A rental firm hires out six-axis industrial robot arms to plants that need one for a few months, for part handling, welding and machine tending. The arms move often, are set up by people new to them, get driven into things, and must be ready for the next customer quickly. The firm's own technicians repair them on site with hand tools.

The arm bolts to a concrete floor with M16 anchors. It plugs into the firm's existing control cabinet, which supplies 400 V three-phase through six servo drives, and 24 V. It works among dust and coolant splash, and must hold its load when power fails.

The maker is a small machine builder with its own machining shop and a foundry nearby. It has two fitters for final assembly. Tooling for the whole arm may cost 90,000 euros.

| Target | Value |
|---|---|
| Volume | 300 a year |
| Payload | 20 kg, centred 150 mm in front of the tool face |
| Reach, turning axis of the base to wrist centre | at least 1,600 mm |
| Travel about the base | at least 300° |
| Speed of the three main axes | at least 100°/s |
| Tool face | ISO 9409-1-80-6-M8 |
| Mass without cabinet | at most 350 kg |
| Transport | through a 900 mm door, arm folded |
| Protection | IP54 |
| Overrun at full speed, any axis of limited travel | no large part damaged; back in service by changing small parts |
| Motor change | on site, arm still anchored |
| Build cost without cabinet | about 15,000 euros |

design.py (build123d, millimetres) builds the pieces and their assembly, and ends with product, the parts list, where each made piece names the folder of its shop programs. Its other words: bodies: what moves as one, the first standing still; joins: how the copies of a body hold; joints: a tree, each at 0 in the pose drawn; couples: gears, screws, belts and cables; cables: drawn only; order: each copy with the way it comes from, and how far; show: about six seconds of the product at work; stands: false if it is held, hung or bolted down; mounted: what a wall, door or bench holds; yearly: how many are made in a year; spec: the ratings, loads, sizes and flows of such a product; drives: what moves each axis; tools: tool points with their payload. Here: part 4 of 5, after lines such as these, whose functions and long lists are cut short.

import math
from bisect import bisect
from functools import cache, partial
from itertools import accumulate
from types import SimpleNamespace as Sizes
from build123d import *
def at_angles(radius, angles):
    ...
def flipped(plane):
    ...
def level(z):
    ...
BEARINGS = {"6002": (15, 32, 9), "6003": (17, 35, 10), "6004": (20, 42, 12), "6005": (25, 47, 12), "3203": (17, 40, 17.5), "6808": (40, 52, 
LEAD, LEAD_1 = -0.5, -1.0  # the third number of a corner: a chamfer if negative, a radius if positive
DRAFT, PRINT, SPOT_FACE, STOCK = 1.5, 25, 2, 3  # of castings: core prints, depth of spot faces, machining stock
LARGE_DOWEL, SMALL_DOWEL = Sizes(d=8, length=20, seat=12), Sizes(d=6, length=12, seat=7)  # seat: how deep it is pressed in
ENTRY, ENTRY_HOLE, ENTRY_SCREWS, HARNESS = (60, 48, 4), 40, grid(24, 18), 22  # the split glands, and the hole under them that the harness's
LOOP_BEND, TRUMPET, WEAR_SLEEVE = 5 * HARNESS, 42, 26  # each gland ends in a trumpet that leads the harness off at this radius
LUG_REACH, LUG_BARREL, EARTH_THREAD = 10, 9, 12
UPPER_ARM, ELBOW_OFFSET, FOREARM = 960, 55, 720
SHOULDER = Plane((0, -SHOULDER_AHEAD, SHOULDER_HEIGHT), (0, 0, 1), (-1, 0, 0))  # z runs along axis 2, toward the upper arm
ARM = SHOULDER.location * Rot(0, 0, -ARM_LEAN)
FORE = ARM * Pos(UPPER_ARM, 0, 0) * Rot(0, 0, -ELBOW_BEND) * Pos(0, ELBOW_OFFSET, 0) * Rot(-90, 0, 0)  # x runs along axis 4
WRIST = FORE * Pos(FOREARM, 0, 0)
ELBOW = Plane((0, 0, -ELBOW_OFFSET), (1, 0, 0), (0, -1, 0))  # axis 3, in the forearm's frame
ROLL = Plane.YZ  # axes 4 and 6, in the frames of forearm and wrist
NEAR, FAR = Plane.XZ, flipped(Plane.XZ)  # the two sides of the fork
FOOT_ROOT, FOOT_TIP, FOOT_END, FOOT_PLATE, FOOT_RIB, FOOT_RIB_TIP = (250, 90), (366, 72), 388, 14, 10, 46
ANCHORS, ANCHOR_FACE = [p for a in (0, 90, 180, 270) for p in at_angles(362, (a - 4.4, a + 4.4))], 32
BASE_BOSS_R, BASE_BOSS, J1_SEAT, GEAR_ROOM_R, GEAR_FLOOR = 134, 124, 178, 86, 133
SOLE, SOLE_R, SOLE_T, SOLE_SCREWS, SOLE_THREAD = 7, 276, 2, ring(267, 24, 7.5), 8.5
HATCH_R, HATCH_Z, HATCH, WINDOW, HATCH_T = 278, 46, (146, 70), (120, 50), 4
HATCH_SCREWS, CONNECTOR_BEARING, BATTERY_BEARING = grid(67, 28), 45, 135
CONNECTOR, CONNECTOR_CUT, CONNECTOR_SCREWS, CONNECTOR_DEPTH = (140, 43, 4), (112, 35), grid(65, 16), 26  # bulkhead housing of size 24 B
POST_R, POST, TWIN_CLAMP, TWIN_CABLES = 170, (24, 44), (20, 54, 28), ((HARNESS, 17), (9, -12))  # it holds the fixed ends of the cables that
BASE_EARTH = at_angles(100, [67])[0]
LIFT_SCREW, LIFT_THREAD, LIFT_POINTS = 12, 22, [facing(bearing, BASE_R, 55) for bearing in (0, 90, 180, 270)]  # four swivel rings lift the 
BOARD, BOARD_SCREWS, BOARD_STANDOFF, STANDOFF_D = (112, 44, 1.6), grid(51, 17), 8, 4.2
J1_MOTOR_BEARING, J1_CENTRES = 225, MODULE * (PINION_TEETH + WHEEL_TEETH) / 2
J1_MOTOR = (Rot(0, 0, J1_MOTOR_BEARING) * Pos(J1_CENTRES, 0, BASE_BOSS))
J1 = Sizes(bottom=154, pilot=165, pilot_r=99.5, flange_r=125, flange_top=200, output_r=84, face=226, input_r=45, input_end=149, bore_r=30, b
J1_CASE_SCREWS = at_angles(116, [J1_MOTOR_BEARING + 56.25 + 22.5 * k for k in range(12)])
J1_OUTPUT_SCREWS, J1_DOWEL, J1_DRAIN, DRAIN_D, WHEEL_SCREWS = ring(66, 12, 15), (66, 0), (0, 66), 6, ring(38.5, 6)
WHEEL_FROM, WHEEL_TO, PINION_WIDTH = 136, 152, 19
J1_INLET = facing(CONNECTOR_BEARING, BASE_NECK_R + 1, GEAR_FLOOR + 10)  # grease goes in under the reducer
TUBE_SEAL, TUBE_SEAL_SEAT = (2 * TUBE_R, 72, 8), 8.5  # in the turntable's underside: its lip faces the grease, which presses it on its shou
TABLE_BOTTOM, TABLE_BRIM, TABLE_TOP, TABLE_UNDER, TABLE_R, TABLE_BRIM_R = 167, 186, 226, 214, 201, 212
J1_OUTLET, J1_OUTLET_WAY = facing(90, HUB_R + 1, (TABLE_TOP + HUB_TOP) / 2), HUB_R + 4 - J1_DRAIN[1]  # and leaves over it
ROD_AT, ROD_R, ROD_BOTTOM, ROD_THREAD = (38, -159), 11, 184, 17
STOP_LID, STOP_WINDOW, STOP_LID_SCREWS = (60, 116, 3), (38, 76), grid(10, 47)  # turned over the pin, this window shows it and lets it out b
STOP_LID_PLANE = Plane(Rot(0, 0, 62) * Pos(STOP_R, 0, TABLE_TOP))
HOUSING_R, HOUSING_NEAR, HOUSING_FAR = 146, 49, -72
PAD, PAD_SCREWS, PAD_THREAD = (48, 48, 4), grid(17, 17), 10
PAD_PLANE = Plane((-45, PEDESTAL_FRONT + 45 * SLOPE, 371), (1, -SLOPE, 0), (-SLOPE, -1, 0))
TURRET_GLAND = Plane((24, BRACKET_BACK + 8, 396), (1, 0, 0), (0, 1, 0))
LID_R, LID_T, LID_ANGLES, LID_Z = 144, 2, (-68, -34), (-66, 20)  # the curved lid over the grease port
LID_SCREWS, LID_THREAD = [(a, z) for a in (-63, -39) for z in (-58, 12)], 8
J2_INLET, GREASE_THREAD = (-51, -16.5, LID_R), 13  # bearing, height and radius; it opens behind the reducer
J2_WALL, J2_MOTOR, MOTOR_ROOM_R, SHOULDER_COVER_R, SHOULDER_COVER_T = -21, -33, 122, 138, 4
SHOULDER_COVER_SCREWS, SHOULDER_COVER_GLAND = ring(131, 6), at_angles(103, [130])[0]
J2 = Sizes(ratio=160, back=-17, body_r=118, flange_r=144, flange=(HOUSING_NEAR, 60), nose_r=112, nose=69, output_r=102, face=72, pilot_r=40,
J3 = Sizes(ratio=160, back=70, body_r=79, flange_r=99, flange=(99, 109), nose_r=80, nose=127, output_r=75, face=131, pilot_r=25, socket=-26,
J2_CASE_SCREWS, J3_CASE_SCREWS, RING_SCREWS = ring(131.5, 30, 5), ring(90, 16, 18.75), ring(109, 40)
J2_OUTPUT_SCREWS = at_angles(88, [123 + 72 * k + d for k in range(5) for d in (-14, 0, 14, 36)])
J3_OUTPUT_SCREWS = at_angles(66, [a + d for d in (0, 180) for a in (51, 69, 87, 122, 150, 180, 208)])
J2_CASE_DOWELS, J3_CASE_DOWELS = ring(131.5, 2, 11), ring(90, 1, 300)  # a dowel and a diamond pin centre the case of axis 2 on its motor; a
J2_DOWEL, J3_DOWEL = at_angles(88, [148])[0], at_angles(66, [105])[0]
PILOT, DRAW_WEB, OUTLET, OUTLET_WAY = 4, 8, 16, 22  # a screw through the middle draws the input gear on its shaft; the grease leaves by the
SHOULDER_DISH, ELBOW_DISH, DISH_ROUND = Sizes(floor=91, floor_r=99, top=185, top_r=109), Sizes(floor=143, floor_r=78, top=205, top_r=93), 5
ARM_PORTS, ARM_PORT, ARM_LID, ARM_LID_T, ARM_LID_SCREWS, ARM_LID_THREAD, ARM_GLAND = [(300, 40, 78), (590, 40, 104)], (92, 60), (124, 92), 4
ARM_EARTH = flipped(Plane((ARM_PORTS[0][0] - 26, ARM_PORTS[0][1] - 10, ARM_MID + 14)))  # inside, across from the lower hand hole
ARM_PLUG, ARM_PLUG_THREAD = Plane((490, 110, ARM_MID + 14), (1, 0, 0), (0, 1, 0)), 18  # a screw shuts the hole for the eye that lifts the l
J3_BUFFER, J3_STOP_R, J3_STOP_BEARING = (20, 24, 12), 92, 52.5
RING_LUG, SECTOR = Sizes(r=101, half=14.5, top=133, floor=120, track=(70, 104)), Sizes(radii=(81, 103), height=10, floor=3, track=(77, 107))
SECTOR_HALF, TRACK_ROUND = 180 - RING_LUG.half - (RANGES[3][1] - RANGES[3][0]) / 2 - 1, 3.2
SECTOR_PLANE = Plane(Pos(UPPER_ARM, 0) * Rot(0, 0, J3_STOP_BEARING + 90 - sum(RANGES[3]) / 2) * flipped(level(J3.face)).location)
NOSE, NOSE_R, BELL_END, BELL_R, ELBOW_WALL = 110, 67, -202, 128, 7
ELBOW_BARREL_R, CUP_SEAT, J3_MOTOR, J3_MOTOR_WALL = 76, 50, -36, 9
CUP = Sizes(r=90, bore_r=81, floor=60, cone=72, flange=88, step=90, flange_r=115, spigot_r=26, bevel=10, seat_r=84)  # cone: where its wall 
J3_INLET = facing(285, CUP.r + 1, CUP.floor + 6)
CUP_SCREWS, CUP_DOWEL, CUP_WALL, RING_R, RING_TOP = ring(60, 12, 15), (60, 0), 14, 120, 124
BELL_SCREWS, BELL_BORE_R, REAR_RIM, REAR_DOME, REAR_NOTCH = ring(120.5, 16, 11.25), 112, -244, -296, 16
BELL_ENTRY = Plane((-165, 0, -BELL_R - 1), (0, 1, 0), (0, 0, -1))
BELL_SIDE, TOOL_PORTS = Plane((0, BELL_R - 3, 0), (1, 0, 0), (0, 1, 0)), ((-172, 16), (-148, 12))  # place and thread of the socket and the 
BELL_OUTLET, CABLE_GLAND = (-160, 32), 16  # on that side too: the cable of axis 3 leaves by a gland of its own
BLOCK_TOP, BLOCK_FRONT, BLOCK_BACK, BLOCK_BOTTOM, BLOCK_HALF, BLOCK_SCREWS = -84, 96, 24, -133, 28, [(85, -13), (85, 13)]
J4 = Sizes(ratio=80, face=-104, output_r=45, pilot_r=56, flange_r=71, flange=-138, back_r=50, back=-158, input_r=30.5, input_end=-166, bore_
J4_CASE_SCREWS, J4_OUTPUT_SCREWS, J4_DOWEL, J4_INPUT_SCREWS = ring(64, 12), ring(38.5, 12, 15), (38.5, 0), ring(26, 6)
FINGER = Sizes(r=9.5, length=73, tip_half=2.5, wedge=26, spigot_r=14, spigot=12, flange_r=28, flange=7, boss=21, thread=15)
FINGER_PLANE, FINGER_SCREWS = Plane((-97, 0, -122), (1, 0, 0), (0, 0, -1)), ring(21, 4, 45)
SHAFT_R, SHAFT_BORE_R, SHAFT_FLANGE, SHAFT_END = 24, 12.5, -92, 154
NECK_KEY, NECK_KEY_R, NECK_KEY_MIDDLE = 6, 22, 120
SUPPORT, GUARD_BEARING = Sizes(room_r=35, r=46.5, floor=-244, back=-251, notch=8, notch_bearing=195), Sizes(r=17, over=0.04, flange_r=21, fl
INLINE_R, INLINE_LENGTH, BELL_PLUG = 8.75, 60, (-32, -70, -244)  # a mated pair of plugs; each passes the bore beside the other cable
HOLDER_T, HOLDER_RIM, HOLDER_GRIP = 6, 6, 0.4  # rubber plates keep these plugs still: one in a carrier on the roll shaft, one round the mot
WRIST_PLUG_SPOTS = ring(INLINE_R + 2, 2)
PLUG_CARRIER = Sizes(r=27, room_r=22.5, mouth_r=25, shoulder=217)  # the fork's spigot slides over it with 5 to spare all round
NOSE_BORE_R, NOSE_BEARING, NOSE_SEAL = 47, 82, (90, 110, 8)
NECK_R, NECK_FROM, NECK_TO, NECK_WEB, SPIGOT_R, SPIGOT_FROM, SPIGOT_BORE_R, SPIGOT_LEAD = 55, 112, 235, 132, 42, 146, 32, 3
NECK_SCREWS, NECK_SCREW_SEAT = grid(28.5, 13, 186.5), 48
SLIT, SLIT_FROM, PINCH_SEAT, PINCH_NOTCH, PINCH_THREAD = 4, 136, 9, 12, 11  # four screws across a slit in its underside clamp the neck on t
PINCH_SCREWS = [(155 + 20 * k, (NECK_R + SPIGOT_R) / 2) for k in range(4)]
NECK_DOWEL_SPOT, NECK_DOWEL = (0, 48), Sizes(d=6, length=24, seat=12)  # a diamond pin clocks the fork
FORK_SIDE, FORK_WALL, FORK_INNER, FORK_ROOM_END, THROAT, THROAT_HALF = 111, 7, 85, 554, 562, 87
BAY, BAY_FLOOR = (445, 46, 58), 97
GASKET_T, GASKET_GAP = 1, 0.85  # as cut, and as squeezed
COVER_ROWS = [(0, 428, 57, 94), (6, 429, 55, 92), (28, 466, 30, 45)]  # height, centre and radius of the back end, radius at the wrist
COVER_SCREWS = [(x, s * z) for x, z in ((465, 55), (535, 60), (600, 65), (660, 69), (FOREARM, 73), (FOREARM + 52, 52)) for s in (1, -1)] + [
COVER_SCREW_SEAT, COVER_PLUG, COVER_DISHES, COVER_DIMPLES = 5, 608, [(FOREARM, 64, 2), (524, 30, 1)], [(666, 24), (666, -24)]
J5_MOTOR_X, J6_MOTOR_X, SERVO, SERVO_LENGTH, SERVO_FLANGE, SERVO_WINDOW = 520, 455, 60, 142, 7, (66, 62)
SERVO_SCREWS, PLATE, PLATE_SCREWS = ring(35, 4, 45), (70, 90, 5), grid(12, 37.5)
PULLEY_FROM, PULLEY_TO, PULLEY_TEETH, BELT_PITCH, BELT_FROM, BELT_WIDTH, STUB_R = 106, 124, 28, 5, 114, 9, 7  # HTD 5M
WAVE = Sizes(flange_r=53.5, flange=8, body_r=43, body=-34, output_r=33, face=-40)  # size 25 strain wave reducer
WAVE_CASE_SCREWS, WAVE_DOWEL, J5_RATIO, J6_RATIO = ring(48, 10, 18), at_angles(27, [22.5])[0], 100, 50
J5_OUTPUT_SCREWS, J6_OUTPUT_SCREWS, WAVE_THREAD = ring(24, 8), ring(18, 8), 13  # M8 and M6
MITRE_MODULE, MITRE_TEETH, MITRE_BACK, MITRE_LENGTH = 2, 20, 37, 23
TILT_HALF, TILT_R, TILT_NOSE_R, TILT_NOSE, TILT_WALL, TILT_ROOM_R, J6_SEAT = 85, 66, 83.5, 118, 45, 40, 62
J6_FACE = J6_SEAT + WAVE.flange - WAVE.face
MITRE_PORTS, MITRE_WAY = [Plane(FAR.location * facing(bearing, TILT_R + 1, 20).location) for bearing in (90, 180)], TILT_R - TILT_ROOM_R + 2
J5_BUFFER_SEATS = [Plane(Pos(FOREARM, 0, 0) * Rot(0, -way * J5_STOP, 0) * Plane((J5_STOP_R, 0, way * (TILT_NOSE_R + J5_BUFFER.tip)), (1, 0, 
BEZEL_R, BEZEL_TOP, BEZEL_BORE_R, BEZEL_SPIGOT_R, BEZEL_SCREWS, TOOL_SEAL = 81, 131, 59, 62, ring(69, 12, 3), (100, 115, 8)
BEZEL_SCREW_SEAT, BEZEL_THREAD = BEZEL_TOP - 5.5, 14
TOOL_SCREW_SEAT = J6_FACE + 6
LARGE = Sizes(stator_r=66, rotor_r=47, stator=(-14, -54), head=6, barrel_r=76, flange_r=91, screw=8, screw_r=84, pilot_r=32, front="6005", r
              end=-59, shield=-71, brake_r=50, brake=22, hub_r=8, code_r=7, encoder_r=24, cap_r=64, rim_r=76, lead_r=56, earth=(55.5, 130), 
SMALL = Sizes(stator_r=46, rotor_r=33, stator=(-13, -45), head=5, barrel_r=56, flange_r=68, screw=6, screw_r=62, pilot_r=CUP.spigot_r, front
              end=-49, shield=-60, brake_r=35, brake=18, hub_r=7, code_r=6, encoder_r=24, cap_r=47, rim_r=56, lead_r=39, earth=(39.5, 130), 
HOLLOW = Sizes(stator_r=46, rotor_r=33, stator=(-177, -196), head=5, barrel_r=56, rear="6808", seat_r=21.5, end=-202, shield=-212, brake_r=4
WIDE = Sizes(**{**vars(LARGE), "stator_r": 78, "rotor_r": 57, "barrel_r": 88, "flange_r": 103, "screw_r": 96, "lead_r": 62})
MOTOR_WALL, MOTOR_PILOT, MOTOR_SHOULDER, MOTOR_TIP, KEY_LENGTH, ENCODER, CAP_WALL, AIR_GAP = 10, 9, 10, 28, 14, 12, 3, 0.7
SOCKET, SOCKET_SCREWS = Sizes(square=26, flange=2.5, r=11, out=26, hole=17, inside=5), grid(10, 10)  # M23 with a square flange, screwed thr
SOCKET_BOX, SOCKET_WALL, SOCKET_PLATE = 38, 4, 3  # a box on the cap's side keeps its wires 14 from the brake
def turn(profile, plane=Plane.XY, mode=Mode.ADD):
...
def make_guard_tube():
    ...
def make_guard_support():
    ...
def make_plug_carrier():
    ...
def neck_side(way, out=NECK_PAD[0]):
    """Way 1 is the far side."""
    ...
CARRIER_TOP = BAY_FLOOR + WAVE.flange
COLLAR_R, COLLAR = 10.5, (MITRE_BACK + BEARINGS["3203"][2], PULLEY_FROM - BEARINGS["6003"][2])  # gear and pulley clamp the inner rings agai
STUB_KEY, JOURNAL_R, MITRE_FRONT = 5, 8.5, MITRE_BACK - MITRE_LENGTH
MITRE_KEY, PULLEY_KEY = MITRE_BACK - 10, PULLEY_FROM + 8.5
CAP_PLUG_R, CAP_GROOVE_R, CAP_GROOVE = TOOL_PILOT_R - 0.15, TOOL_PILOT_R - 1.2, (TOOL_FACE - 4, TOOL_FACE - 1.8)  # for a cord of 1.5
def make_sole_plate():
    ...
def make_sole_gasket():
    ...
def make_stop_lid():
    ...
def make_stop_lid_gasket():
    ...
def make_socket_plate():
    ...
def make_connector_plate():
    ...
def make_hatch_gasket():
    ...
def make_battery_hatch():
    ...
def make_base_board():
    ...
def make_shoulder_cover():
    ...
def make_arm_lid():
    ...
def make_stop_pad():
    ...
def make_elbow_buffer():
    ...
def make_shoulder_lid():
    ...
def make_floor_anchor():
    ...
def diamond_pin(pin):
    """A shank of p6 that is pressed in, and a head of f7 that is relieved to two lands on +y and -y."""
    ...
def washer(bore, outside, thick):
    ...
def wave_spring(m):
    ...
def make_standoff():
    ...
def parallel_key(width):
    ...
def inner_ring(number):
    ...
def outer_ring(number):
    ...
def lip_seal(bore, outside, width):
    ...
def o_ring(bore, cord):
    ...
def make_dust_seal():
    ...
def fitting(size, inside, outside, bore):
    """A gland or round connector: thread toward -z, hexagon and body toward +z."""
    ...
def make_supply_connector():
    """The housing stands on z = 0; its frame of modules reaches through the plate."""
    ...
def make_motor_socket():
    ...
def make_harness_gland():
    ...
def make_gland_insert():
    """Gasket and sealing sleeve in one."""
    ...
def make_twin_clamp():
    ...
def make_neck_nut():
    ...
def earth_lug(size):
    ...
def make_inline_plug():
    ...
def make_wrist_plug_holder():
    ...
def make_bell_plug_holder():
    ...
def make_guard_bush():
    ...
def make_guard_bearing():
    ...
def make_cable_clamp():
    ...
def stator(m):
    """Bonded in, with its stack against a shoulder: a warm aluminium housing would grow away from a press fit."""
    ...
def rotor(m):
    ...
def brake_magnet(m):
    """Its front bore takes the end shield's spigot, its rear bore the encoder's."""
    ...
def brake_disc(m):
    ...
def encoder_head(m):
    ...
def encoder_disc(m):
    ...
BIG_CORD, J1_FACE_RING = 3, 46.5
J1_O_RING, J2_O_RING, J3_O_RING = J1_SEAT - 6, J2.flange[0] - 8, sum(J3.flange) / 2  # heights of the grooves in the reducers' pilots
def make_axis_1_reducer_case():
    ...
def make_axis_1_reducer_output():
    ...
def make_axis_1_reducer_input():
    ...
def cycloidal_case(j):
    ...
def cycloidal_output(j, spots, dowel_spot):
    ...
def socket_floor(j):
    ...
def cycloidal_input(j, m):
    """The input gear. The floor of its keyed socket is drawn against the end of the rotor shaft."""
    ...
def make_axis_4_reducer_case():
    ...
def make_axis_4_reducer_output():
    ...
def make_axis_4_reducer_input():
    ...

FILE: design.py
def make_mitre_gear():
    """The apex of its pitch cone is the origin."""
    pitch_r, half = MITRE_MODULE * MITRE_TEETH / 2, math.sqrt(0.5)
    back_r, angle = pitch_r / half, math.radians(20)  # the teeth are those of a spur gear on the back cone
    involute = lambda a: math.tan(a) - a
    width = lambda r: ((math.pi * MITRE_MODULE / 2 - 0.16) / 2 / back_r + involute(angle) - involute(math.acos(min(back_r * math.cos(angle) / r, 1)))) / half
    on_cone = lambda r: (r * half, pitch_r + (back_r - r) * half)
    radii = [back_r + k * MITRE_MODULE for k in (-1.25, -0.6, 0, 0.5, 1)]
    flank = [(on_cone(r)[0] / on_cone(r)[1], width(r)) for r in radii]
    tooth = [(slope, -a) for slope, a in flank] + flank[::-1]
    star = lambda z: Wire.make_polygon([(z * slope * math.cos(a + 2 * math.pi * k / MITRE_TEETH), z * slope * math.sin(a + 2 * math.pi * k / MITRE_TEETH), z) for k in range(MITRE_TEETH) for slope, a in tooth])
    heel, toe = (on_cone(r) for r in (radii[0] - 1, radii[-1] + 1)), 0.7
    (root_r, root_z), (tip_r, tip_z) = heel
    with BuildPart() as gear:
        add(Solid.make_loft([star(11), star(root_z)], ruled=True))
        turn([(0, MITRE_FRONT), (toe * root_r - 2, MITRE_FRONT), (toe * tip_r, toe * tip_z), (tip_r, tip_z), (root_r, root_z), (0, root_z)], mode=Mode.INTERSECT)
        turn([(0, root_z - 1), (16, root_z - 1), (16, MITRE_BACK - 2), (11, MITRE_BACK - 2), (11, MITRE_BACK), (0, MITRE_BACK)])
        holes(level(MITRE_BACK), [(0, 0)], (2 * STUB_R, MITRE_LENGTH))
        keyway(STUB_R, STUB_KEY, MITRE_FRONT - 3, MITRE_BACK)
    return gear.part


# ---- Putting it together: where each copy goes, on which body, and in which order

places, bodies, joins, order = {}, {"base": []}, [], []
HERE, UP, DOWN = Location(), (0, 0, 1), (0, 0, -1)


def direction(frame, way):
    frame = frame.location if isinstance(frame, Plane) else frame
    return [round(v, 6) for v in (frame * Pos(*way)).position - frame.position]


def point(frame, at=(0, 0, 0)):
    return [round(v, 4) for v in (frame * Pos(*at)).position]


def place(name, body, at):
    places.setdefault(name, []).append(at)
    copy = f"{name}-{len(places[name])}"
    bodies.setdefault(body, []).append(copy)
    return copy


def put(steps, copies, frame=HERE, way=None, travel=0):
    steps.append({"put": copies, **({"from": direction(frame, way), "travel": travel} if way else {})})


def fit(steps, name, body, at=HERE, way=None, travel=0, **joined):
    """One copy, brought in along way in its own frame; joined: press=copy, glue=copy."""
    copy = place(name, body, at)
    put(steps, [copy], at, way, travel)
    joins.extend([copy, other, how] for how, other in joined.items())
    return copy


def fit_unit(steps, parts, at, way=None, travel=0):
    """The (name, body) parts of one bought unit."""
    copies = [place(name, body, at) for name, body in parts]
    put(steps, copies, at, way, travel)
    return copies


def fit_group(steps, name, group, frame, way, travel):
    steps.append({"group": name, "steps": group})
    put(steps, ["@" + name], frame, way, travel)


def fit_bearing(steps, number, at, way, travel, shaft, housing):
    """shaft, housing: (body, copy) that carry its inner and outer ring; no copy where the ring slides."""
    rings = fit_unit(steps, [(f"Bearing {number} inner", shaft[0]), (f"Bearing {number} outer", housing[0])], at, way, travel)
    joins.extend([ring_copy, seat, "press"] for ring_copy, (_, seat) in zip(rings, (shaft, housing)) if seat)


def screw_in(steps, body, frame, plane, spots, size, length, kind="Screw", travel=0):
    """Screws whose heads bear on the plane."""
    at = frame * plane.location
    copies = [place(f"{kind} M{size}x{length}", body, at * Pos(x, y)) for x, y in spots]
    put(steps, copies, at, UP, travel or length + 12)
    return copies


def under(z, spots):
    """The plane at z seen from below, and the same spots on it."""
    return flipped(level(z)), [(x, -y) for x, y in spots]


def fit_dowels(steps, body, frame, plane, spots, pin, seat):
    """Pressed into the copy seat, whose face is the plane."""
    for spot in spots:
        fit(steps, f"Dowel {pin.d}x{pin.length}", body, frame * plane.location * Pos(*spot, -pin.seat), UP, pin.length + 5, press=seat)


def fit_diamond_pins(steps, body, frame, plane, spots, pin, seat):
    """Pressed in likewise, each with its lands across the radius."""
    for x, y in spots:
        at = frame * plane.location * Pos(x, y, -pin.seat) * Rot(0, 0, math.degrees(math.atan2(y, x)))
        fit(steps, f"Diamond pin {pin.d}x{pin.length}", body, at, UP, pin.length + 5, press=seat)


def fit_plug(steps, body, frame, port, name="Grease plug"):
    fit(steps, name, body, frame * port.offset(-1).location, UP, 30)


def fit_gland(steps, body, at):
    fit(steps, "Gland insert", body, at, UP, 20)
    fit(steps, "Harness gland", body, at * Pos(0, 0, GASKET_GAP), UP, 20)
    screw_in(steps, body, at, level(GASKET_GAP + ENTRY[2]), ENTRY_SCREWS, 5, 12, travel=TRUMPET + 15)


def fit_earth(steps, body, at, size, travel=24):
    """On a spot that is masked from the paint."""
    fit(steps, f"Toothed washer M{size}", body, at, UP, travel)
    fit(steps, "Earth lug" if size == 5 else "Motor earth lug", body, at * Pos(0, 0, 0.2 * size), UP, travel)
    screw_in(steps, body, at, level(0.2 * size + 1), [(0, 0)], size, 12 if size == 5 else 8, travel=travel)


def motor_earth(m):
    radius, bearing = m.earth
    return Rot(0, 0, bearing) * Pos(radius, 0, m.shield) * Rot(180, 0, 0) * Rot(0, 0, math.degrees(math.asin(LUG_REACH / 2 / radius)))


def key_place(radius, middle):
    return Plane((radius, 0, middle), (0, 0, 1), (1, 0, 0)).location


def fit_motor_back(steps, kind, m, at, fixed, turning, shaft, frame=None):
    """End shield with its bearing, brake and encoder; frame: the name of the shield's size, if that isn't kind."""
    fit_bearing(steps, m.rear, at * Pos(0, 0, m.shield + REAR_BEARING), DOWN, 60, (turning, shaft), (fixed, None))
    fit(steps, f"{kind} wave spring", fixed, at * Pos(0, 0, m.shield + SHIELD_LIP), DOWN, 60)
    fit(steps, f"{frame or kind} end shield", fixed, at, DOWN, 60)
    screw_in(steps, fixed, at, *under(m.shield + 4, shield_screws(m)), 4, 16 if kind == "Large" else 14)
    fit_earth(steps, fixed, at * motor_earth(m), 4)
    _, brake = fit_unit(steps, [(f"{kind} brake", fixed), (f"{kind} brake disc", turning)], at, DOWN, 45)
    if m is not HOLLOW:  # there the guard tube's support goes under the same screws
        screw_in(steps, fixed, at, *under(m.shield - m.brake, brake_screws(m)), 4, 30 if kind == "Large" else 25)
    _, code = fit_unit(steps, [(f"{kind} encoder", fixed), (f"{kind} encoder disc", turning)], at, DOWN, 25)
    screw_in(steps, fixed, at, *under(m.shield - m.brake - ENCODER + 4, encoder_screws(m)), 3, 12)
    joins.extend([[brake, shaft, "press"], [code, shaft, "glue"]])


def build_motor(kind, m, at, fixed, turning, frame=None):
    """frame: the name of housing, stator, rotor and end shield, where these have a size of their own."""
    steps, core, frame = [], [], frame or kind
    housing = fit(steps, f"{frame} motor housing", fixed, at)
    windings = fit(steps, f"{frame} stator", fixed, at, DOWN, 60, glue=housing)
    shaft = fit(core, f"{kind} rotor shaft", turning, at)
    magnets = fit(core, f"{frame} rotor", turning, at, DOWN, 100, glue=shaft)
    fit_bearing(core, m.front, at * Pos(0, 0, -MOTOR_WALL), UP, 45, (turning, shaft), (fixed, housing))
    fit_group(steps, turning, core, at, DOWN, 100)
    fit(steps, f"{kind} motor seal", fixed, at * Pos(0, 0, MOTOR_PILOT - m.seal[2]), UP, 30, press=housing)
    fit_motor_back(steps, kind, m, at, fixed, turning, shaft, frame)
    fit(steps, "Motor key", turning, at * key_place(m.end_r, KEY_MIDDLE), UP, 10)
    fit(steps, f"{kind} motor O-ring", fixed, at * Pos(0, 0, sum(O_GROOVE[:2]) / 2), UP, 30)
    return steps, [windings, magnets]


def close_motor(steps, name, kind, m, at, body):
    """The socket is screwed to the cap, and wired, before the cap goes on."""
    seat = at * socket_plane(m).location
    fit(cap := [], f"{kind} motor cap", body, at)
    fit(cap, "Socket plate", body, seat * Pos(0, 0, -SOCKET_WALL - SOCKET_PLATE), (0, 1, 0), 40)
    fit(cap, "Motor socket", body, seat, UP, 15)
    screw_in(cap, body, seat, level(SOCKET.flange), SOCKET_SCREWS, 3, 10, travel=SOCKET.out + 15)
    fit_group(steps, name, cap, at, DOWN, 45)
    screw_in(steps, body, at, *under(m.shield - 4, cap_screws(m)), 3, 12, travel=40)


def mount_motor(steps, name, group, m, at, body, length):
    fit_group(steps, name, group, at, DOWN, 180)
    screw_in(steps, body, at, *under(-MOTOR_WALL, motor_screws(m)), m.screw, length, travel=110)


def draw_input(steps, frame, j, m, turning, output):
    """The screw that draws the input gear on its rotor shaft, and the plug over it."""
    screw_in(steps, turning, frame, level(socket_floor(j) + DRAW_WEB), [(0, 0)], m.screw, 20, travel=j.face - j.socket + 10)
    fit(steps, "Outlet plug", output, frame * Pos(0, 0, j.face + PILOT), UP, 20)


def fit_pulley(steps, at, body):
    fit(steps, "Wrist key", body, at * key_place(STUB_R, PULLEY_KEY), UP, 8)
    return fit(steps, "Pulley", body, at, UP, 30)


def close_pulley(steps, at, body):
    fit(steps, "Pulley flange", body, at * Pos(0, 0, PULLEY_TO), UP, 10)
    screw_in(steps, body, at, level(PULLEY_TO + 2), [(0, 0)], 5, 12, "Button screw")


def fit_mitre_gear(steps, at, body):
    fit(steps, "Wrist key", body, at * key_place(STUB_R, MITRE_KEY), UP, 8)
    gear = fit(steps, "Mitre gear", body, at, DOWN, 30)
    fit(steps, "Washer M5", body, at * Pos(0, 0, MITRE_FRONT - 2), DOWN, 10)
    screw_in(steps, body, at, flipped(level(MITRE_FRONT - 2)), [(0, 0)], 5, 12, "Button screw")
    return gear


def reducer_parts(axis, case, output, driving):
    return [(f"Axis {axis} reducer case", case), (f"Axis {axis} reducer output", output), (f"Axis {axis} reducer input", driving)]


AXIS_2, AXIS_3, AXIS_4, AXIS_6 = SHOULDER.location, FORE * ELBOW.location, FORE * ROLL.location, WRIST * ROLL.location
ELBOW_HUB = ARM * Pos(UPPER_ARM, 0, 0)

# Base
fit(order, "Base", "base")
fit(order, "Cable tube", "base", HERE, UP, 70, press="Base-1")
fit(order, "Dust seal", "base", HERE, UP, 100, glue="Base-1")
fit(order, "Stop pin", "base", STOP_PLANE.location, UP, 140, rests="Base-1")
fit_plug(order, "base", HERE, J1_INLET)
for plane in LIFT_POINTS:
    fit_plug(order, "base", HERE, plane, "Lifting plug")

# Axis 1: turret, turntable and reducer are bolted up from below, then lowered into the base
turret, table, reducer = [], [], []
fit(turret, "Turret", "turret")
fit(turret, "Stop pad", "turret", PAD_PLANE.location, UP, 60)
screw_in(turret, "turret", PAD_PLANE.location, level(PAD[2]), PAD_SCREWS, 4, 12, "Sunk screw")
fit_dowels(turret, "turret", AXIS_2, level(HOUSING_NEAR), J2_CASE_DOWELS[:1], LARGE_DOWEL, "Turret-1")
fit_diamond_pins(turret, "turret", AXIS_2, level(HOUSING_NEAR), J2_CASE_DOWELS[1:], LARGE_DOWEL, "Turret-1")
fit_plug(turret, "turret", HERE, on_housing(*J2_INLET))
fit(turret, "Shoulder lid", "turret", AXIS_2, (*at_angles(1, [sum(LID_ANGLES) / 2])[0], 0), 30)
for angle, z in LID_SCREWS:
    screw_in(turret, "turret", HERE, on_housing(angle, z, LID_R + LID_T), [(0, 0)], 4, 8, "Button screw")
fit_gland(turret, "turret", TURRET_GLAND.location)
fit(table, "Turntable", "turret")
fit(table, "Tube seal", "turret", flipped(level(TABLE_TOP + TUBE_SEAL_SEAT)).location, UP, 75, press="Turntable-1")
fit(table, "Index ring", "turret", HERE, UP, 30, glue="Turntable-1")
fit_plug(table, "turret", HERE, J1_OUTLET)
fit(table, "Rod socket", "turret", Pos(*ROD_AT), UP, 60, press="Turntable-1")
fit(table, "Stop lid gasket", "turret", STOP_LID_PLANE.location, UP, 30)
fit(table, "Stop lid", "turret", STOP_LID_PLANE.offset(GASKET_GAP).location, UP, 30)
screw_in(table, "turret", HERE, STOP_LID_PLANE.offset(GASKET_GAP + STOP_LID[2]), STOP_LID_SCREWS, 5, 12, "Button screw")
fit_group(turret, "turntable", table, HERE, DOWN, 70)
fit(turret, "Stop rod", "turret", Pos(*ROD_AT), DOWN, 300)  # it clocks the two before they are bolted
_, J1_OUTPUT, J1_INPUT = fit_unit(reducer, reducer_parts(1, "base", "turret", "axis 1 input"), HERE)
fit(reducer, "Axis 1 face O-ring", "turret", Pos(0, 0, J1.face - 0.4 * BIG_CORD), UP, 20)
fit_diamond_pins(reducer, "turret", HERE, level(J1.face), [J1_DOWEL], LARGE_DOWEL, J1_OUTPUT)
fit_group(turret, "axis 1 reducer", reducer, HERE, DOWN, 70)
screw_in(turret, "turret", HERE, *under(J1.bolt_seat, J1_OUTPUT_SCREWS), 10, 90)
fit(turret, "Axis 1 O-ring", "base", Pos(0, 0, J1_O_RING), DOWN, 30)
WHEEL_PLACE = Rot(0, 0, J1_MOTOR_BEARING)
fit(turret, "Gear wheel", "axis 1 input", WHEEL_PLACE, DOWN, 20)
places["Axis 1 reducer input"] = [WHEEL_PLACE]
screw_in(turret, "axis 1 input", WHEEL_PLACE, *under(WHEEL_FROM + 6.5, WHEEL_SCREWS), 6, 16)
fit_group(order, "turret", turret, HERE, UP, 130)
screw_in(order, "base", HERE, *under(BASE_BOSS, J1_CASE_SCREWS), 10, 70, travel=200)
motor, J1_DRIVE = build_motor("Large", LARGE, J1_MOTOR, "base", "axis 1 rotor")
fit(motor, "Pinion", "axis 1 rotor", J1_MOTOR, UP, 30)
fit(motor, "Washer M8", "axis 1 rotor", J1_MOTOR * Pos(0, 0, MOTOR_SHOULDER + PINION_WIDTH), UP, 10)
screw_in(motor, "axis 1 rotor", J1_MOTOR, level(MOTOR_SHOULDER + PINION_WIDTH + 3), [(0, 0)], 8, 16)
close_motor(motor, "axis 1 cap", "Large", LARGE, J1_MOTOR, "base")
mount_motor(order, "axis 1 motor", motor, LARGE, J1_MOTOR, "base", 25)

# Connector plate, battery hatch and sole
CONNECTORS, BATTERY = (hatch_plane(bearing).offset(GASKET_GAP).location for bearing in (CONNECTOR_BEARING, BATTERY_BEARING))
BOARD_PLACE = BATTERY * flipped(level(-BOARD_STANDOFF)).location
EARTH_PLACE = flipped(Plane((*BASE_EARTH, BASE_BOSS))).location
panel, hatch = [], []
for frame in (CONNECTORS, BATTERY):
    fit(order, "Hatch gasket", "base", frame * Pos(0, 0, -GASKET_GAP), UP, 20)
fit(panel, "Connector plate", "base", CONNECTORS)
fit(panel, "Supply connector", "base", CONNECTORS * Pos(0, 0, HATCH_T), UP, 40)
screw_in(panel, "base", CONNECTORS, level(HATCH_T + CONNECTOR[2]), CONNECTOR_SCREWS, 4, 8, travel=40)
fit_group(order, "connector plate", panel, CONNECTORS, UP, 50)
screw_in(order, "base", CONNECTORS, level(HATCH_T), HATCH_SCREWS, 5, 12, "Button screw")
fit(hatch, "Battery hatch", "base", BATTERY)
for spot in BOARD_SCREWS:
    fit(hatch, "Standoff", "base", BATTERY * flipped(level(HATCH_T)).location * Pos(*spot), DOWN, 20, press="Battery hatch-1")
fit(hatch, "Base board", "base", BOARD_PLACE, UP, 10)
screw_in(hatch, "base", BOARD_PLACE, level(BOARD[2]), BOARD_SCREWS, 3, 6)
fit_group(order, "battery hatch", hatch, BATTERY, UP, 50)
screw_in(order, "base", BATTERY, level(HATCH_T), HATCH_SCREWS, 5, 12, "Button screw")
fit_earth(order, "base", EARTH_PLACE, 5)
fit(order, "Twin clamp", "base", POST_FOOT.location, UP, 70)
screw_in(order, "base", POST_FOOT.location, level(TWIN_CLAMP[2]), [(0, 0)], 6, 40, travel=80)
fit(order, "Sole gasket", "base", Pos(0, 0, SOLE - GASKET_T), DOWN, 20)
fit(order, "Sole plate", "base", Pos(0, 0, SOLE - GASKET_GAP - SOLE_T), DOWN, 20)
screw_in(order, "base", HERE, *under(SOLE - GASKET_GAP - SOLE_T, SOLE_SCREWS), 5, 10, "Button screw")
ANCHOR_BOLTS = [place("Floor anchor", "base", Pos(x, y, FOOT_PLATE - SPOT_FACE)) for x, y in ANCHORS]
put(order, ANCHOR_BOLTS, HERE, UP, 90)

# Axis 2 and the upper arm
_, J2_OUTPUT, J2_INPUT = fit_unit(reducer := [], reducer_parts(2, "turret", "upper arm", "axis 2 rotor"), AXIS_2)
places["Axis 2 reducer output"] = [ARM]
fit(reducer, "Axis 2 O-ring", "turret", AXIS_2 * Pos(0, 0, J2_O_RING), DOWN, 70)
fit_diamond_pins(reducer, "upper arm", ARM, level(J2.face), [J2_DOWEL], LARGE_DOWEL, J2_OUTPUT)
fit_group(order, "axis 2 reducer", reducer, AXIS_2, UP, 130)
screw_in(order, "turret", AXIS_2, level(J2.flange[1]), J2_CASE_SCREWS, 10, 25)
motor, J2_DRIVE = build_motor("Large", WIDE, J2_MOTOR_PLACE, "turret", "axis 2 rotor", "Shoulder")
mount_motor(order, "axis 2 motor", motor, WIDE, J2_MOTOR_PLACE, "turret", 20)
draw_input(order, AXIS_2, J2, WIDE, "axis 2 rotor", "upper arm")
SHOULDER_COVER_PLACE = AXIS_2 * Pos(0, 0, HOUSING_FAR - SHOULDER_COVER_T)
fit(order, "Shoulder cover", "turret", SHOULDER_COVER_PLACE, DOWN, 80)
screw_in(order, "turret", SHOULDER_COVER_PLACE, *under(0, SHOULDER_COVER_SCREWS), 5, 12, "Button screw")
fit(order, "Cable gland", "turret", SHOULDER_COVER_PLACE * Pos(*SHOULDER_COVER_GLAND) * Rot(180, 0, 0), UP, 20)
close_motor(order, "axis 2 cap", "Large", WIDE, J2_MOTOR_PLACE, "turret")
arm = []
fit(arm, "Upper arm", "upper arm", ARM)
for seat in J2_BUFFER_SEATS:
    fit(arm, "Shoulder buffer", "upper arm", ARM * seat.location, UP, 20)
fit_earth(arm, "upper arm", ARM * ARM_EARTH.location, 5, 110)
screw_in(arm, "upper arm", ARM, ARM_PLUG.offset(-3), [(0, 0)], 10, 16)
ARM_LIDS = [ARM * flipped(Plane(port)).location for port in ARM_PORTS]
ARM_GLANDS = [lid * Rot(0, 0, 180) * Pos(*ARM_GLAND, ARM_LID_T) for lid in ARM_LIDS]
for lid, gland in zip(ARM_LIDS, ARM_GLANDS):
    fit(arm, "Arm lid", "upper arm", lid * Rot(0, 0, 180), UP, 15)
    screw_in(arm, "upper arm", lid, level(ARM_LID_T), ARM_LID_SCREWS, 5, 12, "Button screw")
    fit_gland(arm, "upper arm", gland)
for way in (1, -1):
    fit(arm, "Elbow buffer", "upper arm", ARM * SECTOR_PLANE.location * Rot(0, 0, way * SECTOR_HALF) * Pos(J3_STOP_R, 0, -SECTOR.floor), UP, 20, glue="Upper arm-1")
fit_group(order, "upper arm", arm, ARM, UP, 90)
screw_in(order, "upper arm", ARM, level(SHOULDER_DISH.floor), J2_OUTPUT_SCREWS, 10, 35, travel=130)

# Axis 3 and the elbow
elbow, reducer = [], []
fit(elbow, "Elbow housing", "elbow", FORE)
fit_diamond_pins(elbow, "elbow", AXIS_3, level(CUP_SEAT), [CUP_DOWEL], SMALL_DOWEL, "Elbow housing-1")
fit(elbow, "Reducer cup", "elbow", AXIS_3, UP, 90)
screw_in(elbow, "elbow", AXIS_3, level(CUP.floor), CUP_SCREWS, 8, 25, travel=90)
fit_plug(elbow, "elbow", AXIS_3, J3_INLET)
fit(elbow, "Input seal", "elbow", AXIS_3 * Pos(0, 0, CUP.floor - CUP_SEAL[2]), UP, 80, press="Reducer cup-1")
_, J3_OUTPUT, J3_INPUT = fit_unit(reducer, reducer_parts(3, "elbow", "upper arm", "axis 3 rotor"), AXIS_3)
places["Axis 3 reducer output"], places["Axis 3 reducer input"] = [ELBOW_HUB], [AXIS_3 * Rot(0, 0, 90)]
fit(reducer, "Axis 3 O-ring", "elbow", AXIS_3 * Pos(0, 0, J3_O_RING), UP, 40)
fit(stop := [], "Elbow ring", "elbow", AXIS_3)
fit_diamond_pins(stop, "elbow", AXIS_3, *under(J3.flange[1], J3_CASE_DOWELS), SMALL_DOWEL, "Elbow ring-1")
fit_group(reducer, "elbow ring", stop, AXIS_3, UP, 45)
screw_in(reducer, "elbow", AXIS_3, *under(J3.flange[0], J3_CASE_SCREWS), 8, 20, travel=55)
fit_diamond_pins(reducer, "upper arm", ELBOW_HUB, level(J3.face), [J3_DOWEL], LARGE_DOWEL, J3_OUTPUT)
fit_group(elbow, "axis 3 reducer", reducer, AXIS_3, UP, 170)
screw_in(elbow, "elbow", AXIS_3, level(RING_TOP), RING_SCREWS, 5, 25)
motor, J3_DRIVE = build_motor("Small", SMALL, FORE * J3_MOTOR_PLACE, "elbow", "axis 3 rotor")
mount_motor(elbow, "axis 3 motor", motor, SMALL, FORE * J3_MOTOR_PLACE, "elbow", 20)
draw_input(elbow, AXIS_3, J3, SMALL, "axis 3 rotor", "upper arm")
close_motor(elbow, "axis 3 cap", "Small", SMALL, FORE * J3_MOTOR_PLACE, "elbow")
fit(elbow, "Cooling block", "elbow", FORE, (1, 0, -1), 40)

screw_in(elbow, "elbow", FORE, *under(BLOCK_TOP - 25, BLOCK_SCREWS), 6, 35, travel=70)
for side in ("Near", "Far"):
    fit(elbow, f"{side} guard band", "elbow", FORE, UP, 60, glue="Elbow housing-1")

# Axis 4
reducer, core = [], []
_, J4_OUTPUT, J4_INPUT = fit_unit(reducer, reducer_parts(4, "elbow", "forearm", "axis 4 rotor"), AXIS_4)
fit(shaft := [], "Roll shaft", "forearm", AXIS_4)
fit_diamond_pins(shaft, "forearm", AXIS_4, *under(J4.face, [J4_DOWEL]), SMALL_DOWEL, "Roll shaft-1")
fit(shaft, "Guard tube", "forearm", AXIS_4, DOWN, 30, press="Roll shaft-1")
fit_group(reducer, "roll shaft", shaft, AXIS_4, UP, 170)
screw_in(reducer, "forearm", AXIS_4, level(SHAFT_FLANGE - 5), J4_OUTPUT_SCREWS, 5, 16)
fit(reducer, "Neck key", "forearm", AXIS_4 * key_place(NECK_KEY_R, NECK_KEY_MIDDLE), UP, 10)
fit(reducer, "Hollow rotor shaft", "axis 4 rotor", AXIS_4, DOWN, 100)
screw_in(reducer, "axis 4 rotor", AXIS_4, *under(J4.input_end - 6, J4_INPUT_SCREWS), 3, 12, travel=100)
J4_MAGNETS = fit(reducer, "Roll rotor", "axis 4 rotor", AXIS_4, DOWN, 85, glue="Hollow rotor shaft-1")
fit_group(elbow, "axis 4 reducer", reducer, AXIS_4, DOWN, 340)
fit(core, "Roll motor housing", "elbow", AXIS_4)
J4_DRIVE = [fit(core, "Roll stator", "elbow", AXIS_4, DOWN, 35, glue="Roll motor housing-1"), J4_MAGNETS]
fit_group(elbow, "axis 4 stator", core, AXIS_4, DOWN, 120)
screw_in(elbow, "elbow", AXIS_4, *under(J4.flange - 8, J4_CASE_SCREWS[::6]), 5, 30, travel=100)  # finger tight, so that the reducer can follow the neck
fit_motor_back(elbow, "Roll", HOLLOW, AXIS_4, "elbow", "axis 4 rotor", "Hollow rotor shaft-1")
fit(support := [], "Guard support", "elbow", AXIS_4)
fit(support, "Guard bearing", "elbow", AXIS_4, UP, 30, press="Guard support-1")
fit_group(elbow, "guard support", support, AXIS_4, DOWN, 35)
screw_in(elbow, "elbow", AXIS_4, *under(SUPPORT.back, brake_screws(HOLLOW)), 4, 45)
fit(elbow, "Stop finger", "elbow", FORE * FINGER_PLANE.location, UP, FINGER.length + 15)
screw_in(elbow, "elbow", FORE, FINGER_PLANE.offset(FINGER.flange), FINGER_SCREWS, 6, 20)
OUTLET_PLACE = FORE * BELL_SIDE.location * Pos(*BELL_OUTLET)
fit(elbow, "Cable gland", "elbow", OUTLET_PLACE, UP, 20)
TOOL_PLACES = [FORE * BELL_SIDE.location * Pos(x, 0) for x, _ in TOOL_PORTS]
for name, at in zip(("Tool socket", "Air port"), TOOL_PLACES):
    fit(elbow, name, "elbow", at, UP, 25)
fit_bearing(elbow, "6916", AXIS_4 * Pos(0, 0, NOSE_BEARING), UP, 70, ("forearm", None), ("elbow", "Elbow housing-1"))
fit(elbow, "Neck seal", "elbow", AXIS_4 * Pos(0, 0, NOSE - 1 - NOSE_SEAL[2]), UP, 50, press="Elbow housing-1")
fit(elbow, "Neck", "forearm", AXIS_4, UP, 80, glue="Bearing 6916 inner-1")
fit(elbow, "Neck nut", "forearm", AXIS_4 * Pos(0, 0, NECK_WEB), UP, 115)
screw_in(elbow, "elbow", AXIS_4, *under(J4.flange - 8, J4_CASE_SCREWS[1:6] + J4_CASE_SCREWS[7:]), 5, 30, travel=140)  # now all twelve are tightened
fit_group(order, "elbow", elbow, AXIS_3, DOWN, 30)
screw_in(order, "upper arm", ELBOW_HUB, level(ELBOW_DISH.floor), J3_OUTPUT_SCREWS, 10, 25, travel=95)

# The harness is drawn in with its plugs on; glands, bush and clamps are split, and close round it
BELL_GLAND = FORE * BELL_ENTRY.location
fit_gland(order, "elbow", BELL_GLAND)
ROLL_PLUG = AXIS_4 * Pos(*BELL_PLUG)
holder = fit(order, "Bell plug holder", "elbow", AXIS_4 * Pos(0, 0, HOLLOW.end + 2), DOWN, 60, press="Roll motor housing-1")
fit(order, "In-line plug", "elbow", ROLL_PLUG, DOWN, 80, press=holder)
fit(order, "Guard bush", "forearm", AXIS_4, DOWN, 20, glue="Guard tube-1")
fit(order, "Cable clamp", "forearm", AXIS_4 * Pos(0, 0, SHAFT_END - 14), UP, 115, press="Roll shaft-1")
WRIST_PLUGS = {axis: AXIS_4 * Pos(*spot, PLUG_CARRIER.shoulder + HOLDER_T - INLINE_LENGTH / 2) for axis, spot in zip((5, 6), WRIST_PLUG_SPOTS)}
fit(order, "Plug carrier", "forearm", AXIS_4, UP, 100)
holder = fit(plugs := [], "Wrist plug holder", "forearm", AXIS_4 * Pos(0, 0, PLUG_CARRIER.shoulder), press="Plug carrier-1")
for at in WRIST_PLUGS.values():
    fit(plugs, "In-line plug", "forearm", at, UP, 60, press=holder)
fit_group(order, "wrist plugs", plugs, AXIS_4, UP, 50)
REAR_PLACE = FORE * flipped(ROLL.offset(BELL_END)).location
fit(order, "Rear cover", "elbow", REAR_PLACE, UP, 60)
screw_in(order, "elbow", REAR_PLACE, level(BELL_END - REAR_RIM - REAR_NOTCH), BELL_SCREWS, 5, 35, travel=60)

# Axes 5 and 6. Each motor is plugged before it goes in: its cable has a loop in the fork, and hangs out of the spigot
NEAR_SIDE, FAR_SIDE = WRIST * NEAR.location, WRIST * FAR.location
wrist, carrier, reducer = [], [], []
fit(wrist, "Fork", "forearm", FORE)
fit_diamond_pins(wrist, "forearm", AXIS_4, *under(NECK_TO, [NECK_DOWEL_SPOT]), NECK_DOWEL, "Fork-1")
for seat in J5_BUFFER_SEATS:
    fit(wrist, "Wrist buffer", "forearm", FORE * seat.location, UP, 20)
fit(tilting := [], "Tilting body", "wrist", WRIST)
fit_diamond_pins(tilting, "wrist", NEAR_SIDE, level(BAY_FLOOR + WAVE.face), [WAVE_DOWEL], SMALL_DOWEL, "Tilting body-1")
for port in MITRE_PORTS:
    fit_plug(tilting, "wrist", WRIST, port)
fit_bearing(tilting, "6814", FAR_SIDE * Pos(0, 0, TILT_HALF - BEARINGS["6814"][2]), UP, 20, ("forearm", "Bevel carrier-1"), ("wrist", "Tilting body-1"))
fit_group(wrist, "tilting body", tilting, WRIST, (1, 0, 0), 180)
J5_PLACE = NEAR_SIDE * Pos(0, 0, BAY_FLOOR)
_, J5_OUTPUT, J5_INPUT = fit_unit(wrist, reducer_parts(5, "forearm", "wrist", "axis 5 input"), J5_PLACE, UP, 70)
screw_in(wrist, "forearm", NEAR_SIDE, level(CARRIER_TOP), WAVE_CASE_SCREWS, 5, 16)
screw_in(wrist, "wrist", NEAR_SIDE, *under(TILT_WALL + 1, J5_OUTPUT_SCREWS), 8, 20, travel=190)
fit(carrier, "Bevel carrier", "forearm", FAR_SIDE)
CROSS_SEATS = ("cross shaft", "Cross shaft-1"), ("forearm", "Bevel carrier-1")
fit_bearing(carrier, "3203", FAR_SIDE * Pos(0, 0, MITRE_BACK), DOWN, 25, *CROSS_SEATS)
fit(carrier, "Cross shaft", "cross shaft", FAR_SIDE, UP, 100)
fit_bearing(carrier, "6003", FAR_SIDE * Pos(0, 0, COLLAR[1]), UP, 35, *CROSS_SEATS)
CROSS_GEAR = fit_mitre_gear(carrier, FAR_SIDE, "cross shaft")
fit_group(wrist, "bevel carrier", carrier, FAR_SIDE, UP, 115)
screw_in(wrist, "forearm", FAR_SIDE, level(CARRIER_TOP), WAVE_CASE_SCREWS, 5, 16)
J6_PLACE, J6_GEAR_PLACE = AXIS_6 * flipped(level(J6_SEAT + WAVE.flange)).location, AXIS_6 * Rot(0, 0, 180 / MITRE_TEETH)
_, J6_OUTPUT, J6_INPUT = fit_unit(reducer, reducer_parts(6, "wrist", "flange", "axis 6 input"), J6_PLACE)
places["Axis 6 reducer input"] = [J6_GEAR_PLACE * flipped(level(J6_SEAT + WAVE.flange)).location]
J6_GEAR = fit_mitre_gear(reducer, J6_GEAR_PLACE, "axis 6 input")
fit_group(wrist, "axis 6 reducer", reducer, AXIS_6, UP, 120)
screw_in(wrist, "wrist", AXIS_6, level(J6_SEAT + WAVE.flange), WAVE_CASE_SCREWS, 5, 16, travel=70)
fit(bezel := [], "Flange ring", "wrist", AXIS_6)
fit(bezel, "Flange seal", "wrist", AXIS_6 * Pos(0, 0, TILT_NOSE - 1 - TOOL_SEAL[2]), DOWN, 15, press="Flange ring-1")
fit_group(wrist, "flange ring", bezel, AXIS_6, UP, 20)
screw_in(wrist, "wrist", AXIS_6, level(BEZEL_SCREW_SEAT), BEZEL_SCREWS, 5, 20)
fit(tool := [], "Tool flange", "flange", AXIS_6)
fit_diamond_pins(tool, "flange", AXIS_6, flipped(level(J6_FACE)), [WAVE_DOWEL], SMALL_DOWEL, "Tool flange-1")
fit_group(wrist, "tool flange", tool, AXIS_6, UP, 40)
screw_in(wrist, "flange", AXIS_6, level(TOOL_SCREW_SEAT), J6_OUTPUT_SCREWS, 6, 16, travel=40)
fit(cap := [], "Flange cap", "flange", AXIS_6)
fit(cap, "Cap O-ring", "flange", AXIS_6 * Pos(0, 0, sum(CAP_GROOVE) / 2), DOWN, 15, press="Tool flange-1")
fit_group(wrist, "flange cap", cap, AXIS_6, UP, 20)
WRIST_DRIVES, BELT_DRIVES, SERVO_PLACES = {}, {}, {}
for axis, (side, x), driven in zip((5, 6), SERVO_SIDES, ("axis 5 input", "cross shaft")):
    frame, turning, motor = FORE * side.location, f"axis {axis} rotor", []
    at, hub = frame * Pos(x, 0), frame * Pos(FOREARM, 0)
    SERVO_PLACES[axis] = seat = at * Pos(0, 0, BAY_FLOOR)
    WRIST_DRIVES[axis] = fit_unit(motor, [("Wrist motor", "forearm"), ("Wrist motor rotor", turning)], seat)
    fit(motor, "Motor plate", "forearm", seat, UP, 35)
    screw_in(motor, "forearm", seat, *under(-SERVO_FLANGE, SERVO_SCREWS), 5, 12, travel=SERVO_LENGTH + 10)
    fit_group(wrist, f"axis {axis} motor", motor, seat, UP, 180)
    screw_in(wrist, "forearm", seat, level(PLATE[2]), PLATE_SCREWS, 5, 16)
    pulleys = [fit_pulley(wrist, at, turning), fit_pulley(wrist, hub, driven)]
    BELT_DRIVES[axis] = pulleys, fit(wrist, f"Axis {axis} belt", "forearm", frame * Pos((x + FOREARM) / 2, 0), UP, 20)
    close_pulley(wrist, at, turning)
    close_pulley(wrist, hub, driven)
    cover = frame * Pos(0, 0, FORK_SIDE + GASKET_GAP)
    fit(wrist, "Cover gasket", "forearm", frame * Pos(0, 0, FORK_SIDE), UP, 25)
    fit(wrist, "Wrist cover", "forearm", cover, UP, 25)
    screw_in(wrist, "forearm", cover, level(COVER_SCREW_SEAT), COVER_SCREWS, 4, 12, travel=40)
    fit(wrist, "Inspection plug", "forearm", cover * Pos(COVER_PLUG, 0, COVER_ROWS[-1][0] - 2), UP, 15)
fit_group(order, "wrist", wrist, FORE, (1, 0, 0), 100)
screw_in(order, "forearm", AXIS_4, neck_side(1, PINCH_SEAT), PINCH_SCREWS, 6, 20, travel=70)
joins.append(["Neck-1", "Fork-1", "clamp"])
for side in (NEAR, FAR):
    screw_in(order, "forearm", FORE, side.offset(NECK_SCREW_SEAT), NECK_SCREWS, 6, 20)


def copies_of(name, piece):
    return [at * piece for at in places[name]]


O_RINGS = {"Large motor O-ring": (2 * (LARGE.pilot_r - O_GROOVE[2]), 2), "Small motor O-ring": (2 * (SMALL.pilot_r - O_GROOVE[2]), 2),
           **{f"Axis {k} O-ring": (2 * (r - 0.8 * BIG_CORD), BIG_CORD) for k, r in ((1, J1.pilot_r), (2, J2.body_r), (3, J3.flange_r))},
           "Axis 1 face O-ring": (2 * J1_FACE_RING - BIG_CORD, BIG_CORD), "Cap O-ring": (2 * CAP_GROOVE_R, 1.5)}
SEALS = {"Large motor seal": LARGE.seal, "Small motor seal": SMALL.seal, "Tube seal": TUBE_SEAL, "Input seal": CUP_SEAL, "Neck seal": NOSE_SEAL, "Flange seal": TOOL_SEAL}

if __name__ == "__main__":
    assembly = Compound(children=[
        places["Base"][0] * make_base(),  # Base-1
        places["Cable tube"][0] * make_cable_tube(),  # Cable tube-1
        places["Dust seal"][0] * make_dust_seal(),  # Dust seal-1
        places["Stop pin"][0] * make_stop_pin(),  # Stop pin-1
        *copies_of("Lifting plug", turned(sleeve(0, LIFT_SCREW / 2, -LIFT_SCREW, 0, LEAD))),  # Lifting plug
        *copies_of("Grease plug", turned(sleeve(0, 5, -10, 0, LEAD))),  # Grease plug
        places["Turret"][0] * make_turret(),  # Turret-1
        places["Stop pad"][0] * make_stop_pad(),  # Stop pad-1
        *copies_of("Shoulder buffer", make_shoulder_buffer()),  # Shoulder buffer
        places["Shoulder lid"][0] * make_shoulder_lid(),  # Shoulder lid-1
        *copies_of("Harness gland", make_harness_gland()),  # Harness gland
        *copies_of("Gland insert", make_gland_insert()),  # Gland insert
        places["Turntable"][0] * make_turntable(),  # Turntable-1
        places["Tube seal"][0] * lip_seal(*SEALS["Tube seal"]),  # Tube seal-1
        places["Index ring"][0] * make_index_ring(),  # Index ring-1
        places["Rod socket"][0] * make_rod_socket(),  # Rod socket-1
        places["Stop rod"][0] * make_stop_rod(),  # Stop rod-1
        places["Stop lid"][0] * make_stop_lid(),  # Stop lid-1
        places["Stop lid gasket"][0] * make_stop_lid_gasket(),  # Stop lid gasket-1
        places["Axis 1 face O-ring"][0] * o_ring(*O_RINGS["Axis 1 face O-ring"]),  # Axis 1 face O-ring-1
        places["Axis 1 reducer case"][0] * make_axis_1_reducer_case(),  # Axis 1 reducer case-1
        places["Axis 1 reducer output"][0] * make_axis_1_reducer_output(),  # Axis 1 reducer output-1
        places["Axis 1 reducer input"][0] * make_axis_1_reducer_input(),  # Axis 1 reducer input-1
        places["Axis 1 O-ring"][0] * o_ring(*O_RINGS["Axis 1 O-ring"]),  # Axis 1 O-ring-1
        places["Gear wheel"][0] * make_gear_wheel(),  # Gear wheel-1
        places["Large motor housing"][0] * make_large_motor_housing(),  # Large motor housing-1
        places["Large stator"][0] * stator(LARGE),  # Large stator-1
        *copies_of("Large rotor shaft", make_large_rotor_shaft()),  # Large rotor shaft
        places["Large rotor"][0] * rotor(LARGE),  # Large rotor-1
        *copies_of("Bearing 6005 inner", inner_ring("6005")),  # Bearing 6005 inner
        *copies_of("Bearing 6005 outer", outer_ring("6005")),  # Bearing 6005 outer
        *copies_of("Large motor seal", lip_seal(*SEALS["Large motor seal"])),  # Large motor seal
        *copies_of("Bearing 6003 inner", inner_ring("6003")),  # Bearing 6003 inner
        *copies_of("Bearing 6003 outer", outer_ring("6003")),  # Bearing 6003 outer
        *copies_of("Large wave spring", wave_spring(LARGE)),  # Large wave spring
        places["Large end shield"][0] * make_large_end_shield(),  # Large end shield-1
        *copies_of("Large brake", brake_magnet(LARGE)),  # Large brake
        *copies_of("Large brake disc", brake_disc(LARGE)),  # Large brake disc
        *copies_of("Large encoder", encoder_head(LARGE)),  # Large encoder
        *copies_of("Large encoder disc", encoder_disc(LARGE)),  # Large encoder disc
        *copies_of("Large motor cap", make_large_motor_cap()),  # Large motor cap
        *copies_of("Motor key", parallel_key(LARGE.key)),  # Motor key
        *copies_of("Large motor O-ring", o_ring(*O_RINGS["Large motor O-ring"])),  # Large motor O-ring
        places["Pinion"][0] * make_pinion(),  # Pinion-1
        places["Washer M8"][0] * washer(9, 28, 3),  # Washer M8-1
        *copies_of("Motor socket", make_motor_socket()),  # Motor socket
        *copies_of("Socket plate", make_socket_plate()),  # Socket plate
        *copies_of("Hatch gasket", make_hatch_gasket()),  # Hatch gasket
        places["Connector plate"][0] * make_connector_plate(),  # Connector plate-1
        places["Supply connector"][0] * make_supply_connector(),  # Supply connector-1
        places["Twin clamp"][0] * make_twin_clamp(),  # Twin clamp-1
        *copies_of("Toothed washer M4", washer(4.3, 8, 0.8)),  # Toothed washer M4
        *copies_of("Toothed washer M5", washer(5.3, 10, 1)),  # Toothed washer M5
        *copies_of("Earth lug", earth_lug(5)),  # Earth lug
        *copies_of("Motor earth lug", earth_lug(4)),  # Motor earth lug
        places["Battery hatch"][0] * make_battery_hatch(),  # Battery hatch-1
        *copies_of("Standoff", make_standoff()),  # Standoff
        places["Base board"][0] * make_base_board(),  # Base board-1
        places["Sole plate"][0] * make_sole_plate(),  # Sole plate-1
        places["Sole gasket"][0] * make_sole_gasket(),  # Sole gasket-1
        *copies_of("Floor anchor", make_floor_anchor()),  # Floor anchor
        places["Axis 2 reducer case"][0] * cycloidal_case(J2),  # Axis 2 reducer case-1
        places["Axis 2 reducer output"][0] * cycloidal_output(J2, J2_OUTPUT_SCREWS, J2_DOWEL),  # Axis 2 reducer output-1
        places["Axis 2 reducer input"][0] * cycloidal_input(J2, WIDE),  # Axis 2 reducer input-1
        places["Axis 2 O-ring"][0] * o_ring(*O_RINGS["Axis 2 O-ring"]),  # Axis 2 O-ring-1
        places["Shoulder motor housing"][0] * make_shoulder_motor_housing(),  # Shoulder motor housing-1
        places["Shoulder stator"][0] * stator(WIDE),  # Shoulder stator-1
        places["Shoulder rotor"][0] * rotor(WIDE),  # Shoulder rotor-1
        places["Shoulder end shield"][0] * make_shoulder_end_shield(),  # Shoulder end shield-1
        *copies_of("Outlet plug", turned(sleeve(0, OUTLET / 2, -10, 0, LEAD))),  # Outlet plug
        places["Shoulder cover"][0] * make_shoulder_cover(),  # Shoulder cover-1
        *copies_of("Cable gland", fitting(CABLE_GLAND, 8, 22, 9.2)),  # Cable gland
        places["Upper arm"][0] * make_upper_arm(),  # Upper arm-1
        *copies_of("Arm lid", make_arm_lid()),  # Arm lid
        *copies_of("Elbow buffer", make_elbow_buffer()),  # Elbow buffer
        places["Elbow housing"][0] * make_elbow_housing(),  # Elbow housing-1
        places["Reducer cup"][0] * make_reducer_cup(),  # Reducer cup-1
        places["Input seal"][0] * lip_seal(*SEALS["Input seal"]),  # Input seal-1
        places["Axis 3 reducer case"][0] * cycloidal_case(J3),  # Axis 3 reducer case-1
        places["Axis 3 reducer output"][0] * cycloidal_output(J3, J3_OUTPUT_SCREWS, J3_DOWEL),  # Axis 3 reducer output-1
        places["Axis 3 reducer input"][0] * cycloidal_input(J3, SMALL),  # Axis 3 reducer input-1
        places["Axis 3 O-ring"][0] * o_ring(*O_RINGS["Axis 3 O-ring"]),  # Axis 3 O-ring-1
        places["Elbow ring"][0] * make_elbow_ring(),  # Elbow ring-1
        places["Small motor housing"][0] * make_small_motor_housing(),  # Small motor housing-1
        places["Small stator"][0] * stator(SMALL),  # Small stator-1
        places["Small rotor shaft"][0] * make_small_rotor_shaft(),  # Small rotor shaft-1
        places["Small rotor"][0] * rotor(SMALL),  # Small rotor-1
        places["Bearing 6004 inner"][0] * inner_ring("6004"),  # Bearing 6004 inner-1
        places["Bearing 6004 outer"][0] * outer_ring("6004"),  # Bearing 6004 outer-1
        places["Small motor seal"][0] * lip_seal(*SEALS["Small motor seal"]),  # Small motor seal-1
        places["Bearing 6002 inner"][0] * inner_ring("6002"),  # Bearing 6002 inner-1
        places["Bearing 6002 outer"][0] * outer_ring("6002"),  # Bearing 6002 outer-1
        places["Small wave spring"][0] * wave_spring(SMALL),  # Small wave spring-1
        places["Small end shield"][0] * make_small_end_shield(),  # Small end shield-1
        places["Small brake"][0] * brake_magnet(SMALL),  # Small brake-1
        places["Small brake disc"][0] * brake_disc(SMALL),  # Small brake disc-1
        places["Small encoder"][0] * encoder_head(SMALL),  # Small encoder-1
        places["Small encoder disc"][0] * encoder_disc(SMALL),  # Small encoder disc-1
        places["Small motor cap"][0] * make_small_motor_cap(),  # Small motor cap-1
        places["Small motor O-ring"][0] * o_ring(*O_RINGS["Small motor O-ring"]),  # Small motor O-ring-1
        places["Cooling block"][0] * make_cooling_block(),  # Cooling block-1
        places["Near guard band"][0] * make_near_guard_band(),  # Near guard band-1
        places["Far guard band"][0] * make_far_guard_band(),  # Far guard band-1
        places["Axis 4 reducer case"][0] * make_axis_4_reducer_case(),  # Axis 4 reducer case-1
        places["Axis 4 reducer output"][0] * make_axis_4_reducer_output(),  # Axis 4 reducer output-1
        places["Axis 4 reducer input"][0] * make_axis_4_reducer_input(),  # Axis 4 reducer input-1
        places["Roll shaft"][0] * make_roll_shaft(),  # Roll shaft-1
        places["Stop finger"][0] * make_stop_finger(),  # Stop finger-1
        places["Neck key"][0] * parallel_key(NECK_KEY),  # Neck key-1
        places["Neck nut"][0] * make_neck_nut(),  # Neck nut-1

        places["Diamond pin 6x24"][0] * diamond_pin(NECK_DOWEL),  # Diamond pin 6x24-1
        places["Cable clamp"][0] * make_cable_clamp(),  # Cable clamp-1
        places["Hollow rotor shaft"][0] * make_hollow_rotor_shaft(),  # Hollow rotor shaft-1
        places["Roll rotor"][0] * rotor(HOLLOW),  # Roll rotor-1
        places["Guard tube"][0] * make_guard_tube(),  # Guard tube-1
        places["Guard bush"][0] * make_guard_bush(),  # Guard bush-1
        places["Guard support"][0] * make_guard_support(),  # Guard support-1
        places["Guard bearing"][0] * make_guard_bearing(),  # Guard bearing-1
        places["Plug carrier"][0] * make_plug_carrier(),  # Plug carrier-1
        *copies_of("In-line plug", make_inline_plug()),  # In-line plug
        places["Bell plug holder"][0] * make_bell_plug_holder(),  # Bell plug holder-1
        places["Wrist plug holder"][0] * make_wrist_plug_holder(),  # Wrist plug holder-1
        places["Tool socket"][0] * fitting(TOOL_PORTS[0][1], 8, 12, 0),  # Tool socket-1
        places["Air port"][0] * fitting(TOOL_PORTS[1][1], 8, 12, 0),  # Air port-1
        places["Roll motor housing"][0] * make_roll_motor_housing(),  # Roll motor housing-1
        places["Roll stator"][0] * stator(HOLLOW),  # Roll stator-1
        places["Bearing 6808 inner"][0] * inner_ring("6808"),  # Bearing 6808 inner-1
        places["Bearing 6808 outer"][0] * outer_ring("6808"),  # Bearing 6808 outer-1
        places["Roll wave spring"][0] * wave_spring(HOLLOW),  # Roll wave spring-1
        places["Roll end shield"][0] * make_roll_end_shield(),  # Roll end shield-1
        places["Roll brake"][0] * brake_magnet(HOLLOW),  # Roll brake-1
        places["Roll brake disc"][0] * brake_disc(HOLLOW),  # Roll brake disc-1
        places["Roll encoder"][0] * encoder_head(HOLLOW),  # Roll encoder-1
